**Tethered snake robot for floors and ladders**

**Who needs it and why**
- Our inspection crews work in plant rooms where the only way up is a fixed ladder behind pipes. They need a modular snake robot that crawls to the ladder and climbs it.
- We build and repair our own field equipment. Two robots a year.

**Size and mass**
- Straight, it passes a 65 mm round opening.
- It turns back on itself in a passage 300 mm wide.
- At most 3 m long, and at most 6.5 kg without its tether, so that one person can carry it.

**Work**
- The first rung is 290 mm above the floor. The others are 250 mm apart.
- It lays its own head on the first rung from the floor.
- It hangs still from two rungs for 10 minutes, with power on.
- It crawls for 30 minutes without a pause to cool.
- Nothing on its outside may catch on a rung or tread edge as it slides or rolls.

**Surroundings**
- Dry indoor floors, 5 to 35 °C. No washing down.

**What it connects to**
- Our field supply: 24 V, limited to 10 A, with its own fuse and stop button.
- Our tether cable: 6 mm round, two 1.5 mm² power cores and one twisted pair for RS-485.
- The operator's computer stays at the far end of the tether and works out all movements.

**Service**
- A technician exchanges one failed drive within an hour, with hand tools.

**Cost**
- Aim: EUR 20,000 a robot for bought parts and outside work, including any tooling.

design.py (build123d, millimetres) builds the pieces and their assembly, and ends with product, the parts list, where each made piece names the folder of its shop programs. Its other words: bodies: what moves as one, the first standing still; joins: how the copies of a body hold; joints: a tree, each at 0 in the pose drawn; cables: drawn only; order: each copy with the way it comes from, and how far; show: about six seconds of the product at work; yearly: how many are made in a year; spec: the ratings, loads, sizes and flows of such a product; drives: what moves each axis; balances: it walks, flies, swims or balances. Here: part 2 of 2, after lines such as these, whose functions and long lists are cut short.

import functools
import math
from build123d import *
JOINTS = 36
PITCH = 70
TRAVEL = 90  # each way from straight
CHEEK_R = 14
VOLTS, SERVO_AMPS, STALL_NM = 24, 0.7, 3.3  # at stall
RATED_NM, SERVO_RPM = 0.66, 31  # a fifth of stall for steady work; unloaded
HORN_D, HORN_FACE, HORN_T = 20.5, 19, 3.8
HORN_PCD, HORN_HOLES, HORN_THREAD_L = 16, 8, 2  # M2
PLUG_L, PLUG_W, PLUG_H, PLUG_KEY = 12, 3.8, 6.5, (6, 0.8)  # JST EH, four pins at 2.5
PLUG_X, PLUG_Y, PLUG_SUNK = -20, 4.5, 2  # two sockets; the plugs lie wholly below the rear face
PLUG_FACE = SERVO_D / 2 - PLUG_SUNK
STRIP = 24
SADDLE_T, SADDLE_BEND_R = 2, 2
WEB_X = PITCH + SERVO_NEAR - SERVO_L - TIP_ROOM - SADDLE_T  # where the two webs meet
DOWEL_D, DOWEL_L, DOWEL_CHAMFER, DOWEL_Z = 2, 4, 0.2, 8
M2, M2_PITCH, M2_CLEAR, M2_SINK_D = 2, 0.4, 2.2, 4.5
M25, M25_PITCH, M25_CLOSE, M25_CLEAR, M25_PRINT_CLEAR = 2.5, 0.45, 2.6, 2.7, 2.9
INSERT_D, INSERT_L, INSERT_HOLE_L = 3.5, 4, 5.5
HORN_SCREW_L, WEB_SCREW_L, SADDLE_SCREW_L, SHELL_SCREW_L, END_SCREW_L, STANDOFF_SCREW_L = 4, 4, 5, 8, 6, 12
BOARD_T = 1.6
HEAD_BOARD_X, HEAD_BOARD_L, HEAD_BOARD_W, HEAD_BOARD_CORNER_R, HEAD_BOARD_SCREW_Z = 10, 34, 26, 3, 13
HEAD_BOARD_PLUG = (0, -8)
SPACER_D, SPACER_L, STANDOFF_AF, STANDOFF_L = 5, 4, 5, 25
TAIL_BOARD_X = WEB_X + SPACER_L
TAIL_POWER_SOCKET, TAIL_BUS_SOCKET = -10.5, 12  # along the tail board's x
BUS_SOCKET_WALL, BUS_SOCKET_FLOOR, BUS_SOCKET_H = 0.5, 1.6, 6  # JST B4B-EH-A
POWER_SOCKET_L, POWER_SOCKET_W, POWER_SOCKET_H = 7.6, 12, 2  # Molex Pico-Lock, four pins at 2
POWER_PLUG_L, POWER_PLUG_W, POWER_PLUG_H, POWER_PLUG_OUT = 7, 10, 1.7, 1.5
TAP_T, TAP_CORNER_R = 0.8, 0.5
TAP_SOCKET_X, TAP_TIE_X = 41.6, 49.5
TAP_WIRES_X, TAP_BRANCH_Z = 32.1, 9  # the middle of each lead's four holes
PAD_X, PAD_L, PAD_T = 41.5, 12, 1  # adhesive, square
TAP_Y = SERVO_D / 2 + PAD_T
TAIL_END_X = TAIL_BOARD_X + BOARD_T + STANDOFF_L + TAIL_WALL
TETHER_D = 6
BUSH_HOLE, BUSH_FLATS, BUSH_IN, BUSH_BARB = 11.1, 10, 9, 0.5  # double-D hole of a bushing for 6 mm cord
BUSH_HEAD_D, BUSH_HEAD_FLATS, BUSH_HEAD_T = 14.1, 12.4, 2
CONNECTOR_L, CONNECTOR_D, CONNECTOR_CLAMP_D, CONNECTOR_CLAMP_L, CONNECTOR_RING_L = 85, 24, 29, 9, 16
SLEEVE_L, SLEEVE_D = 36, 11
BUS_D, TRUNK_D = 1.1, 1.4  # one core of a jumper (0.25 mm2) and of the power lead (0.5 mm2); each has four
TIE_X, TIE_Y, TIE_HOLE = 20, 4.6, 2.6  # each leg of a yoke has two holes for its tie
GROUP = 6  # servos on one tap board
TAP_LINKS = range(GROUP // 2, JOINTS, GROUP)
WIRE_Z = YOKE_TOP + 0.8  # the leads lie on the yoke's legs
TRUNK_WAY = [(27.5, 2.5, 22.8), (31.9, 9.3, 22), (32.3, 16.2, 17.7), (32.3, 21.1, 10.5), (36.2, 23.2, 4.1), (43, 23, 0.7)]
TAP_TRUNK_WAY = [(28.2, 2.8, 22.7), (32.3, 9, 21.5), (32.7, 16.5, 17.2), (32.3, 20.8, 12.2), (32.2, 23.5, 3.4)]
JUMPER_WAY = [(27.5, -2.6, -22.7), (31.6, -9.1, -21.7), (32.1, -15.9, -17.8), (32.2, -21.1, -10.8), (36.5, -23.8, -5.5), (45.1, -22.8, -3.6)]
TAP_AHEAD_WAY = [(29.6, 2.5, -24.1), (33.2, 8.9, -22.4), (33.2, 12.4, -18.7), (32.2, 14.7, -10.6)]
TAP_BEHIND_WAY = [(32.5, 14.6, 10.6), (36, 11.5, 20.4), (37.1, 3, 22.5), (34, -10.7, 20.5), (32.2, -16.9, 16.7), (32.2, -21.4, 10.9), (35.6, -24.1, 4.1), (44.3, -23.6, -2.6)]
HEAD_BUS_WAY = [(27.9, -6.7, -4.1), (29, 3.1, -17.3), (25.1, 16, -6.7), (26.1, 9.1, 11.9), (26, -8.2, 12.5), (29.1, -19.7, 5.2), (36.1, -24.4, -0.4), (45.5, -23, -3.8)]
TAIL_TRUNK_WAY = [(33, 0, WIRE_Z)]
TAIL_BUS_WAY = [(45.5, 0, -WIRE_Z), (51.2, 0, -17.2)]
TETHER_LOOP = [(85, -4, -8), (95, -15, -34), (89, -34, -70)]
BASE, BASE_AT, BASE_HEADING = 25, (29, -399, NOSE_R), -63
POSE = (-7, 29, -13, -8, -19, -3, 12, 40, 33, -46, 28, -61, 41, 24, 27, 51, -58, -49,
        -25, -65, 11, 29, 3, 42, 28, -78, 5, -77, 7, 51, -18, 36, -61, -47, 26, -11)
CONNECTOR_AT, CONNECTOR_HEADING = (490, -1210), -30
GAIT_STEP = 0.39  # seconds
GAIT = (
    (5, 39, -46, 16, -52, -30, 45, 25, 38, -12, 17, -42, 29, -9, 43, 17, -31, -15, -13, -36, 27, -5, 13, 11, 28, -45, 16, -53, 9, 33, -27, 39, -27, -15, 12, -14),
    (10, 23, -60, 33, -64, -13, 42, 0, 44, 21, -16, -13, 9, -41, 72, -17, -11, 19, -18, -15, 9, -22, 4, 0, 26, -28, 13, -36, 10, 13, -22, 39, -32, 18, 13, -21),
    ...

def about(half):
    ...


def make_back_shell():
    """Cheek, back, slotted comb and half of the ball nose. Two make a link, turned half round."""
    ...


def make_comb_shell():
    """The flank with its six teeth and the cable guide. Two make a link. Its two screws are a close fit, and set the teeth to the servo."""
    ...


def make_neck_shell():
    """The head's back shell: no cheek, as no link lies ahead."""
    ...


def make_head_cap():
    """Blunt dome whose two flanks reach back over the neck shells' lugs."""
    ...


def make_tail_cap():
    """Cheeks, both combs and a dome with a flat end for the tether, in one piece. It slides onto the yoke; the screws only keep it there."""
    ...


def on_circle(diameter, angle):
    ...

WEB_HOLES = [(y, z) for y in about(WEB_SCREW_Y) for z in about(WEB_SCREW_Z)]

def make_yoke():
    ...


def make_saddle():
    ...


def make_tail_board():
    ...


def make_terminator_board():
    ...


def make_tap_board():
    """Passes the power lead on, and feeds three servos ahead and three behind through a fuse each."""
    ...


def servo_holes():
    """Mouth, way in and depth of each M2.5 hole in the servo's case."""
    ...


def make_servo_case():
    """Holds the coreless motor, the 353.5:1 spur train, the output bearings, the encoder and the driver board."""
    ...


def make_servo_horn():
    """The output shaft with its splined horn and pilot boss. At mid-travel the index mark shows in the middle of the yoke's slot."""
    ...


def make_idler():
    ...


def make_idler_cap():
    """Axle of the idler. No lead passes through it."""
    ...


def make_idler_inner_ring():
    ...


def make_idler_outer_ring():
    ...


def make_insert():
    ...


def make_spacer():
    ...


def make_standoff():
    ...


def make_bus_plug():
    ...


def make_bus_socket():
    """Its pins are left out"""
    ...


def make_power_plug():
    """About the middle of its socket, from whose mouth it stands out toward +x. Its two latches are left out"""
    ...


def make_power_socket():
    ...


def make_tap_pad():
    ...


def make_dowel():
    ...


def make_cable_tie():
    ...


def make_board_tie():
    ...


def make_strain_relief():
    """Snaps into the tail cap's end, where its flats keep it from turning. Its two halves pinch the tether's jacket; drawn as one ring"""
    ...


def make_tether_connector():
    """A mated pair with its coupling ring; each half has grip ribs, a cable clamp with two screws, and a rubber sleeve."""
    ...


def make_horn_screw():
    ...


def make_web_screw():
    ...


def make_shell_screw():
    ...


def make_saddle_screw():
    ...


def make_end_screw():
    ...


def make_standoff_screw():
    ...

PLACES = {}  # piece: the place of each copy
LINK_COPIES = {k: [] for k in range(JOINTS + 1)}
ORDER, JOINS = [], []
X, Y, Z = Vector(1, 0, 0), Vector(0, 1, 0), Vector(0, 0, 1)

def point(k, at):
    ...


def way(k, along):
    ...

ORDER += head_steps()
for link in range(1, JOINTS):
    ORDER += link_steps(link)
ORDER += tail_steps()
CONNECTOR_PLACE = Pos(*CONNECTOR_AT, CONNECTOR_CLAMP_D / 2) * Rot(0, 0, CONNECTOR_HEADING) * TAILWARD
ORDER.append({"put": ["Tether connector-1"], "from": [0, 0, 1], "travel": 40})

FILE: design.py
def copies(piece, part):
    return [place * part for place in PLACES[piece]]


if __name__ == "__main__":
    assembly = Compound(children=[
        *copies("Back shell", make_back_shell()),  # Back shell
        *copies("Comb shell", make_comb_shell()),  # Comb shell
        *copies("Neck shell", make_neck_shell()),  # Neck shell
        *copies("Head cap", make_head_cap()),  # Head cap
        *copies("Tail cap", make_tail_cap()),  # Tail cap
        *copies("Yoke", make_yoke()),  # Yoke
        *copies("Saddle", make_saddle()),  # Saddle
        *copies("Tail board", make_tail_board()),  # Tail board
        *copies("Terminator board", make_terminator_board()),  # Terminator board
        *copies("Tap board", make_tap_board()),  # Tap board
        *copies("Servo case", make_servo_case()),  # Servo case
        *copies("Servo horn", make_servo_horn()),  # Servo horn
        *copies("Idler", make_idler()),  # Idler
        *copies("Idler cap", make_idler_cap()),  # Idler cap
        *copies("Idler inner ring", make_idler_inner_ring()),  # Idler inner ring
        *copies("Idler outer ring", make_idler_outer_ring()),  # Idler outer ring
        *copies("Bus plug", make_bus_plug()),  # Bus plug
        *copies("Bus socket", make_bus_socket()),  # Bus socket
        *copies("Power plug", make_power_plug()),  # Power plug
        *copies("Power socket", make_power_socket()),  # Power socket
        *copies("Tap pad", make_tap_pad()),  # Tap pad
        *copies("Dowel", make_dowel()),  # Dowel
        *copies("Horn screw, thread lock", make_horn_screw()),  # Horn screw, thread lock
        *copies("Web screw, thread lock", make_web_screw()),  # Web screw, thread lock
        *copies("Saddle screw, thread lock", make_saddle_screw()),  # Saddle screw, thread lock
        *copies("End screw, nylon patch", make_end_screw()),  # End screw, nylon patch
        *copies("Shell screw, nylon patch", make_shell_screw()),  # Shell screw, nylon patch
        *copies("Standoff screw, thread lock", make_standoff_screw()),  # Standoff screw, thread lock
        *copies("Insert", make_insert()),  # Insert
        *copies("Spacer", make_spacer()),  # Spacer
        *copies("Standoff", make_standoff()),  # Standoff
        *copies("Cable tie", make_cable_tie()),  # Cable tie
        *copies("Board tie", make_board_tie()),  # Board tie
        *copies("Strain relief", make_strain_relief()),  # Strain relief
        CONNECTOR_PLACE * make_tether_connector(),  # Tether connector-1
    ])


# Joints and drives

def body(k):
    return {0: "head", JOINTS: "tail"}.get(k, f"link {k}")


def joint_name(j):
    return f"{'pitch' if j % 2 else 'yaw'} {j}"


def joint(j):
    """Joint j, between links j - 1 and j. The link further from the base link moves."""
    on, moves, s = (j - 1, j, 1) if j > BASE else (j, j - 1, -1)
    return {"name": joint_name(j), "type": "hinge", "on": body(on), "moves": body(moves), "at": point(j, (0, 0, 0)), "axis": way(j, s * Z),
            "range": [-TRAVEL - POSE[j - 1], TRAVEL - POSE[j - 1]]}


def tapped(d, pitch, mouth, along, depth):
    return {"male": False, "d": d, "pitch": pitch, "from": list(mouth), "to": list(Vector(mouth) + depth * Vector(along))}


# Wiring. A lead is four loose cores, side by side over a joint and bunched in the guides. It is drawn along its middle, as a single core

def lead(k, points, first=None, last=None):
    """A cable's points in link k. It heads along their line, or along first and last at its ends."""
    points = [Vector(p) for p in points]
    heads = [(points[min(i + 1, len(points) - 1)] - p).normalized() + (p - points[max(i - 1, 0)]).normalized() if 0 < i < len(points) - 1
             else points[1] - p if i == 0 else p - points[-2] for i, p in enumerate(points)]
    heads[0], heads[-1] = first or heads[0], last or heads[-1]
    return [[body(k), point(k, p), way(k, h.normalized())] for p, h in zip(points, heads)]


def cable(d, colour, *leads):
    return {"d": d, "finish": f"{colour} rubber", "through": sum(leads, [])}


HEADWARD_PLUG, TAILWARD_PLUG = [(PITCH + PLUG_X, -PLUG_FACE, z) for z in about(PLUG_Y)]
BUS_PLUG_TOP = BOARD_T + BUS_SOCKET_FLOOR + PLUG_H
POWER_PLUG_END = POWER_SOCKET_L / 2 + POWER_PLUG_OUT


def from_tie(k, side, *points, last):
    """Through the axis of joint k, over the horn (1) or the idler (-1), so that bending keeps its length; then through the tie and on in link k."""
    on_axis = [body(k), point(k, (0, 0, side * WIRE_Z)), way(k, (*on_circle(2, -POSE[k - 1] / 2), 0))]
    return [on_axis, *lead(k, [(TIE_X, 0, side * WIRE_Z), *points], X, last)]


def jumper(k):
    """From servo k's tailward socket over its idler and a quarter round the next link, to that link's servo or board."""
    start = lead(k - 1, [TAILWARD_PLUG, (PITCH - CHEEK_R, -WIRE_Z, PLUG_Y / 2)], -Y, Vector(CHEEK_R, 0, -PLUG_Y))
    if k == JOINTS:
        rest = from_tie(k, -1, *TAIL_BUS_WAY, (TAIL_BOARD_X + BUS_PLUG_TOP, 0, -TAIL_BUS_SOCKET), last=-X)
    elif k in TAP_LINKS:
        rest = from_tie(k, -1, *TAP_AHEAD_WAY, (TAP_WIRES_X, TAP_Y, -TAP_BRANCH_Z), last=Y)
    else:
        rest = from_tie(k, -1, *JUMPER_WAY, HEADWARD_PLUG, last=Y)
    return cable(BUS_D, "grey", start, rest)


def head_jumper():
    """From the terminator board to the first servo. Its spare turn lets the head cap stand 60 mm off while it is plugged in."""
    return cable(BUS_D, "grey", lead(0, [(HEAD_BOARD_X + BUS_PLUG_TOP, HEAD_BOARD_PLUG[1], 0), *HEAD_BUS_WAY, HEADWARD_PLUG], X, Y))


def tap_lead(k):
    """From a tap board over the saddle to its own link's servo."""
    return cable(BUS_D, "grey", lead(k, [(TAP_WIRES_X, TAP_Y, TAP_BRANCH_Z), *TAP_BEHIND_WAY, HEADWARD_PLUG], -Y, Y))


def trunk(k):
    """One length of the power lead: from its plug on the tap board in link k, over each horn, to the next tap board or the tail board."""
    end = min(k + GROUP, JOINTS)
    top = TAP_Y + TAP_T
    leads = [lead(k, [(TAP_SOCKET_X + POWER_PLUG_END, top + POWER_SOCKET_H / 2, 0), (TAP_TIE_X, top + TRUNK_D / 2, 0), (PITCH - STRIP / 2, WIRE_Z, 0)], X, X)]
    leads += [from_tie(i, 1, *TRUNK_WAY, (PITCH - TIE_X, WIRE_Z, 0), last=X) for i in range(k + 1, end)]
    if end == JOINTS:
        leads.append(from_tie(end, 1, *TAIL_TRUNK_WAY, (TAIL_BOARD_X + BOARD_T + POWER_SOCKET_H / 2, 0, POWER_PLUG_END - TAIL_POWER_SOCKET), last=-Z))
    else:
        leads.append(from_tie(end, 1, *TAP_TRUNK_WAY, (TAP_WIRES_X, top, 0), last=-Y))
    return cable(TRUNK_D, "black", *leads)


def tether():
    """From the tail board through the strain relief to the connector. Its four cores part for their holes in the board"""
    bush = (TAIL_END_X + BUSH_HEAD_T, 0, 0)
    out = lead(JOINTS, [(TAIL_BOARD_X + BOARD_T, 0, 0), bush]) + lead(JOINTS, [bush, *TETHER_LOOP])[1:-1]
    heading = [*on_circle(2, CONNECTOR_HEADING), 0]
    sleeve = list((CONNECTOR_PLACE * Pos(0, 0, -CONNECTOR_L / 2 - SLEEVE_L)).position)
    return cable(TETHER_D, "black", out, [[body(BASE), sleeve, heading]])


SERVO = (f"bus servo actuator Dynamixel XH430-V350-R, {VOLTS} V {SERVO_AMPS} A coreless motor, 353.5:1, {STALL_NM} N m, {SERVO_RPM} rpm, "
         "absolute magnetic encoder, RS-485, with horn and idler set")
HORN_THREADS = [tapped(M2, M2_PITCH, (*on_circle(HORN_PCD, 360 / HORN_HOLES * i), HORN_FACE), -Z, HORN_THREAD_L) for i in range(HORN_HOLES)]
SHELL = {"material": "ABS", "finish": "#262627 plastic"}
FRAME_SHEET = {"material": "aluminium 5052-H32"}
BOARD = {"material": "FR4", "finish": "green plastic"}
TIE = {"bought": "cable tie 2 x 80, nylon", "material": "PA6", "finish": "black plastic", "grams": 0.1}

product = {
    "name": "Ladder-climbing snake robot",
    "yearly": 2,
    "pieces": {
        "Back shell": {"folder": "back_shell", **SHELL},
        "Comb shell": {"folder": "comb_shell", **SHELL},
        "Neck shell": {"folder": "neck_shell", **SHELL},
        "Head cap": {"folder": "head_cap", **SHELL},
        "Tail cap": {"folder": "tail_cap", **SHELL},
        "Yoke": {"folder": "yoke", **FRAME_SHEET, "finish": "aluminium"},
        "Saddle": {"folder": "saddle", **FRAME_SHEET, "finish": "black anodised aluminium", "threads": [tapped(M2, M2_PITCH, (WEB_X, y, z), X, SADDLE_T) for y, z in WEB_HOLES]},
        "Tail board": {"folder": "tail_board", **BOARD},
        "Terminator board": {"folder": "terminator_board", **BOARD},
        "Tap board": {"folder": "tap_board", **BOARD},
        "Servo case": {"bought": SERVO, "material": "aluminium", "finish": "black paint", "grams": 77, "threads": [tapped(M25, M25_PITCH, *hole) for hole in servo_holes()]},
        "Servo horn": {"bought": SERVO, "material": "aluminium", "finish": "aluminium", "grams": 5, "threads": HORN_THREADS},
        "Idler": {"bought": SERVO, "material": "aluminium", "finish": "aluminium", "grams": 2, "threads": HORN_THREADS},
        "Idler cap": {"bought": SERVO, "material": "acetal (POM)", "finish": "black plastic", "grams": 0.2},
        "Idler inner ring": {"bought": SERVO, "material": "bearing steel", "finish": "steel", "grams": 0.3},
        "Idler outer ring": {"bought": SERVO, "material": "bearing steel", "finish": "steel", "grams": 0.4},
        "Bus plug": {"bought": "JST EHR-4 keyed plug, 4 pins at 2.5 mm, 3 A", "material": "PA6", "finish": "white plastic", "grams": 0.3},
        "Bus socket": {"bought": "JST B4B-EH-A board socket, 4 pins at 2.5 mm, 3 A", "material": "PA6", "finish": "white plastic", "grams": 0.3},
        "Power plug": {"bought": "Molex Pico-Lock 205341 keyed latching plug, 4 pins at 2 mm, 5.5 A a pin", "material": "PA6", "finish": "black plastic", "grams": 0.2},
        "Power socket": {"bought": "Molex Pico-Lock 205338-0004 board socket, 4 pins at 2 mm, 5.5 A a pin", "material": "PA6", "finish": "black plastic", "grams": 0.3},
        "Tap pad": {"bought": f"double-sided acrylic foam tape {PAD_L} x {PAD_L} x {PAD_T}, 120 C", "material": "foam", "finish": "grey rubber", "grams": 0.1},
        "Dowel": {"bought": f"ISO2338 {DOWEL_D}x{DOWEL_L}"},
        "Horn screw, thread lock": {"bought": f"ISO10642 M2x{HORN_SCREW_L}"},
        "Web screw, thread lock": {"bought": f"ISO10642 M2x{WEB_SCREW_L}"},
        "Saddle screw, thread lock": {"bought": f"ISO7380 M2.5x{SADDLE_SCREW_L}"},
        "End screw, nylon patch": {"bought": f"ISO7380 M2.5x{END_SCREW_L}", "finish": "stainless steel"},
        "Shell screw, nylon patch": {"bought": f"ISO4762 M2.5x{SHELL_SCREW_L}", "finish": "blackened steel"},
        "Standoff screw, thread lock": {"bought": f"ISO7380 M2.5x{STANDOFF_SCREW_L}"},
        "Insert": {"bought": f"INSERT M2.5x{INSERT_L}"},
        "Spacer": {"bought": "round spacer M2.5 x 4, bore 2.7, outside 5, aluminium", "material": "aluminium", "finish": "aluminium", "grams": 0.15},
        "Standoff": {"bought": f"hexagon standoff M2.5 x {STANDOFF_L}, female-female, 5 across flats, brass", "material": "brass", "finish": "brass", "grams": 3.6,
                     "threads": [tapped(M25, M25_PITCH, (0, 0, 0), Z, STANDOFF_L / 2), tapped(M25, M25_PITCH, (0, 0, STANDOFF_L), -Z, STANDOFF_L / 2)]},
        "Cable tie": TIE,
        "Board tie": TIE,
        "Strain relief": {"bought": f"low-head strain relief bushing, hole {BUSH_HOLE} x {BUSH_FLATS}, round cord {TETHER_D}", "material": "PA6", "finish": "black plastic", "grams": 0.9},
        "Tether connector": {"bought": "inline circular connector, plug and socket, 2 poles 25 A and 2 signal poles, keyed", "material": "PA6-GF30", "finish": "black plastic", "grams": 70},
    },
    "bodies": {body(k): LINK_COPIES[k] for k in sorted(LINK_COPIES, key=lambda k: abs(k - BASE))},
    "joins": JOINS,
    "joints": [joint(j) for j in (*range(BASE, 0, -1), *range(BASE + 1, JOINTS + 1))],
    # Peak is the servo's stall torque, and speed its unloaded one; the torque left falls in a straight line between the two.
    # Crawling asks 0.4 N m RMS of a joint on average, and 0.66 of the hardest worked.
    # Until the rung takes the head, the reared neck asks 2.4 N m of yaw 8, and nearly its stall torque for the instant in which it stops.
    # On the ladder the body hangs in loops of R89 from two rungs or more. A loop with 28 N on it asks 1.25 N m of each joint that passes through it;
    #   held for good, that warms a servo to 65 C, and it cuts out at 80.
    # The range is set in the servo; the shells meet under two degrees past each end.
    "drives": [{"joint": joint_name(j), "by": [f"Servo case-{j}", f"Servo horn-{j}"], "rated": RATED_NM, "peak": STALL_NM, "speed": 6 * SERVO_RPM, "brake": False}
               for j in range(1, JOINTS + 1)],
    "balances": True,  # it crawls, lifts its points of contact, and goes slack without power
    # Rail +24 V: bench supply off the robot, limited to 10 A and fused at 10 A; the stop button cuts it. The robot draws 1.3 A at rest, 2 A crawling
    #   and 5 A rearing; the controller shares 9 A out among the servos' current limits.
    #   It runs through the tether (2 x 1.5 mm2) and the tail board to the power lead: six plugged lengths of 4 x 0.5 mm2, two cores a pole, 4 W/m at 10 A.
    # Each of the six tap boards feeds three servos ahead and three behind, through a 2.5 A fuse each way: 2.1 A at most, in 3 A plugs with one wire a contact.
    #   The jumpers between two such groups, and the one to the tail board, carry only the bus, with neither +24 V nor 0 V.
    # All cores are copper-alloy robot wire with 0.05 mm strands. They are tied to each yoke and cross each joint through its axis,
    #   bent to R9 or more at 90 degrees (0.3 % strain) and R16 or more at 45.
    # Each motor has its bridge, and each encoder its input, on the board inside its own servo. There are no brakes, fans or other sensors.
    # RS-485: tether's twisted pair, tail board, then through jumpers and tap boards from servo 36 to servo 1, and 120 ohms on the terminator board.
    "cables": [tether(), *[jumper(k) for k in range(1, JOINTS + 1)], *[trunk(k) for k in TAP_LINKS], *[tap_lead(k) for k in TAP_LINKS], head_jumper()],
    "order": ORDER,
    "show": [{"move": {joint_name(j + 1): angles[j] - POSE[j] for j in range(JOINTS)}, "seconds": GAIT_STEP, "steady": True} for angles in GAIT],
    "spec": {"grams": 5400, "volts": VOLTS},  # 36 modules of 0.15 kg, without the tether
}
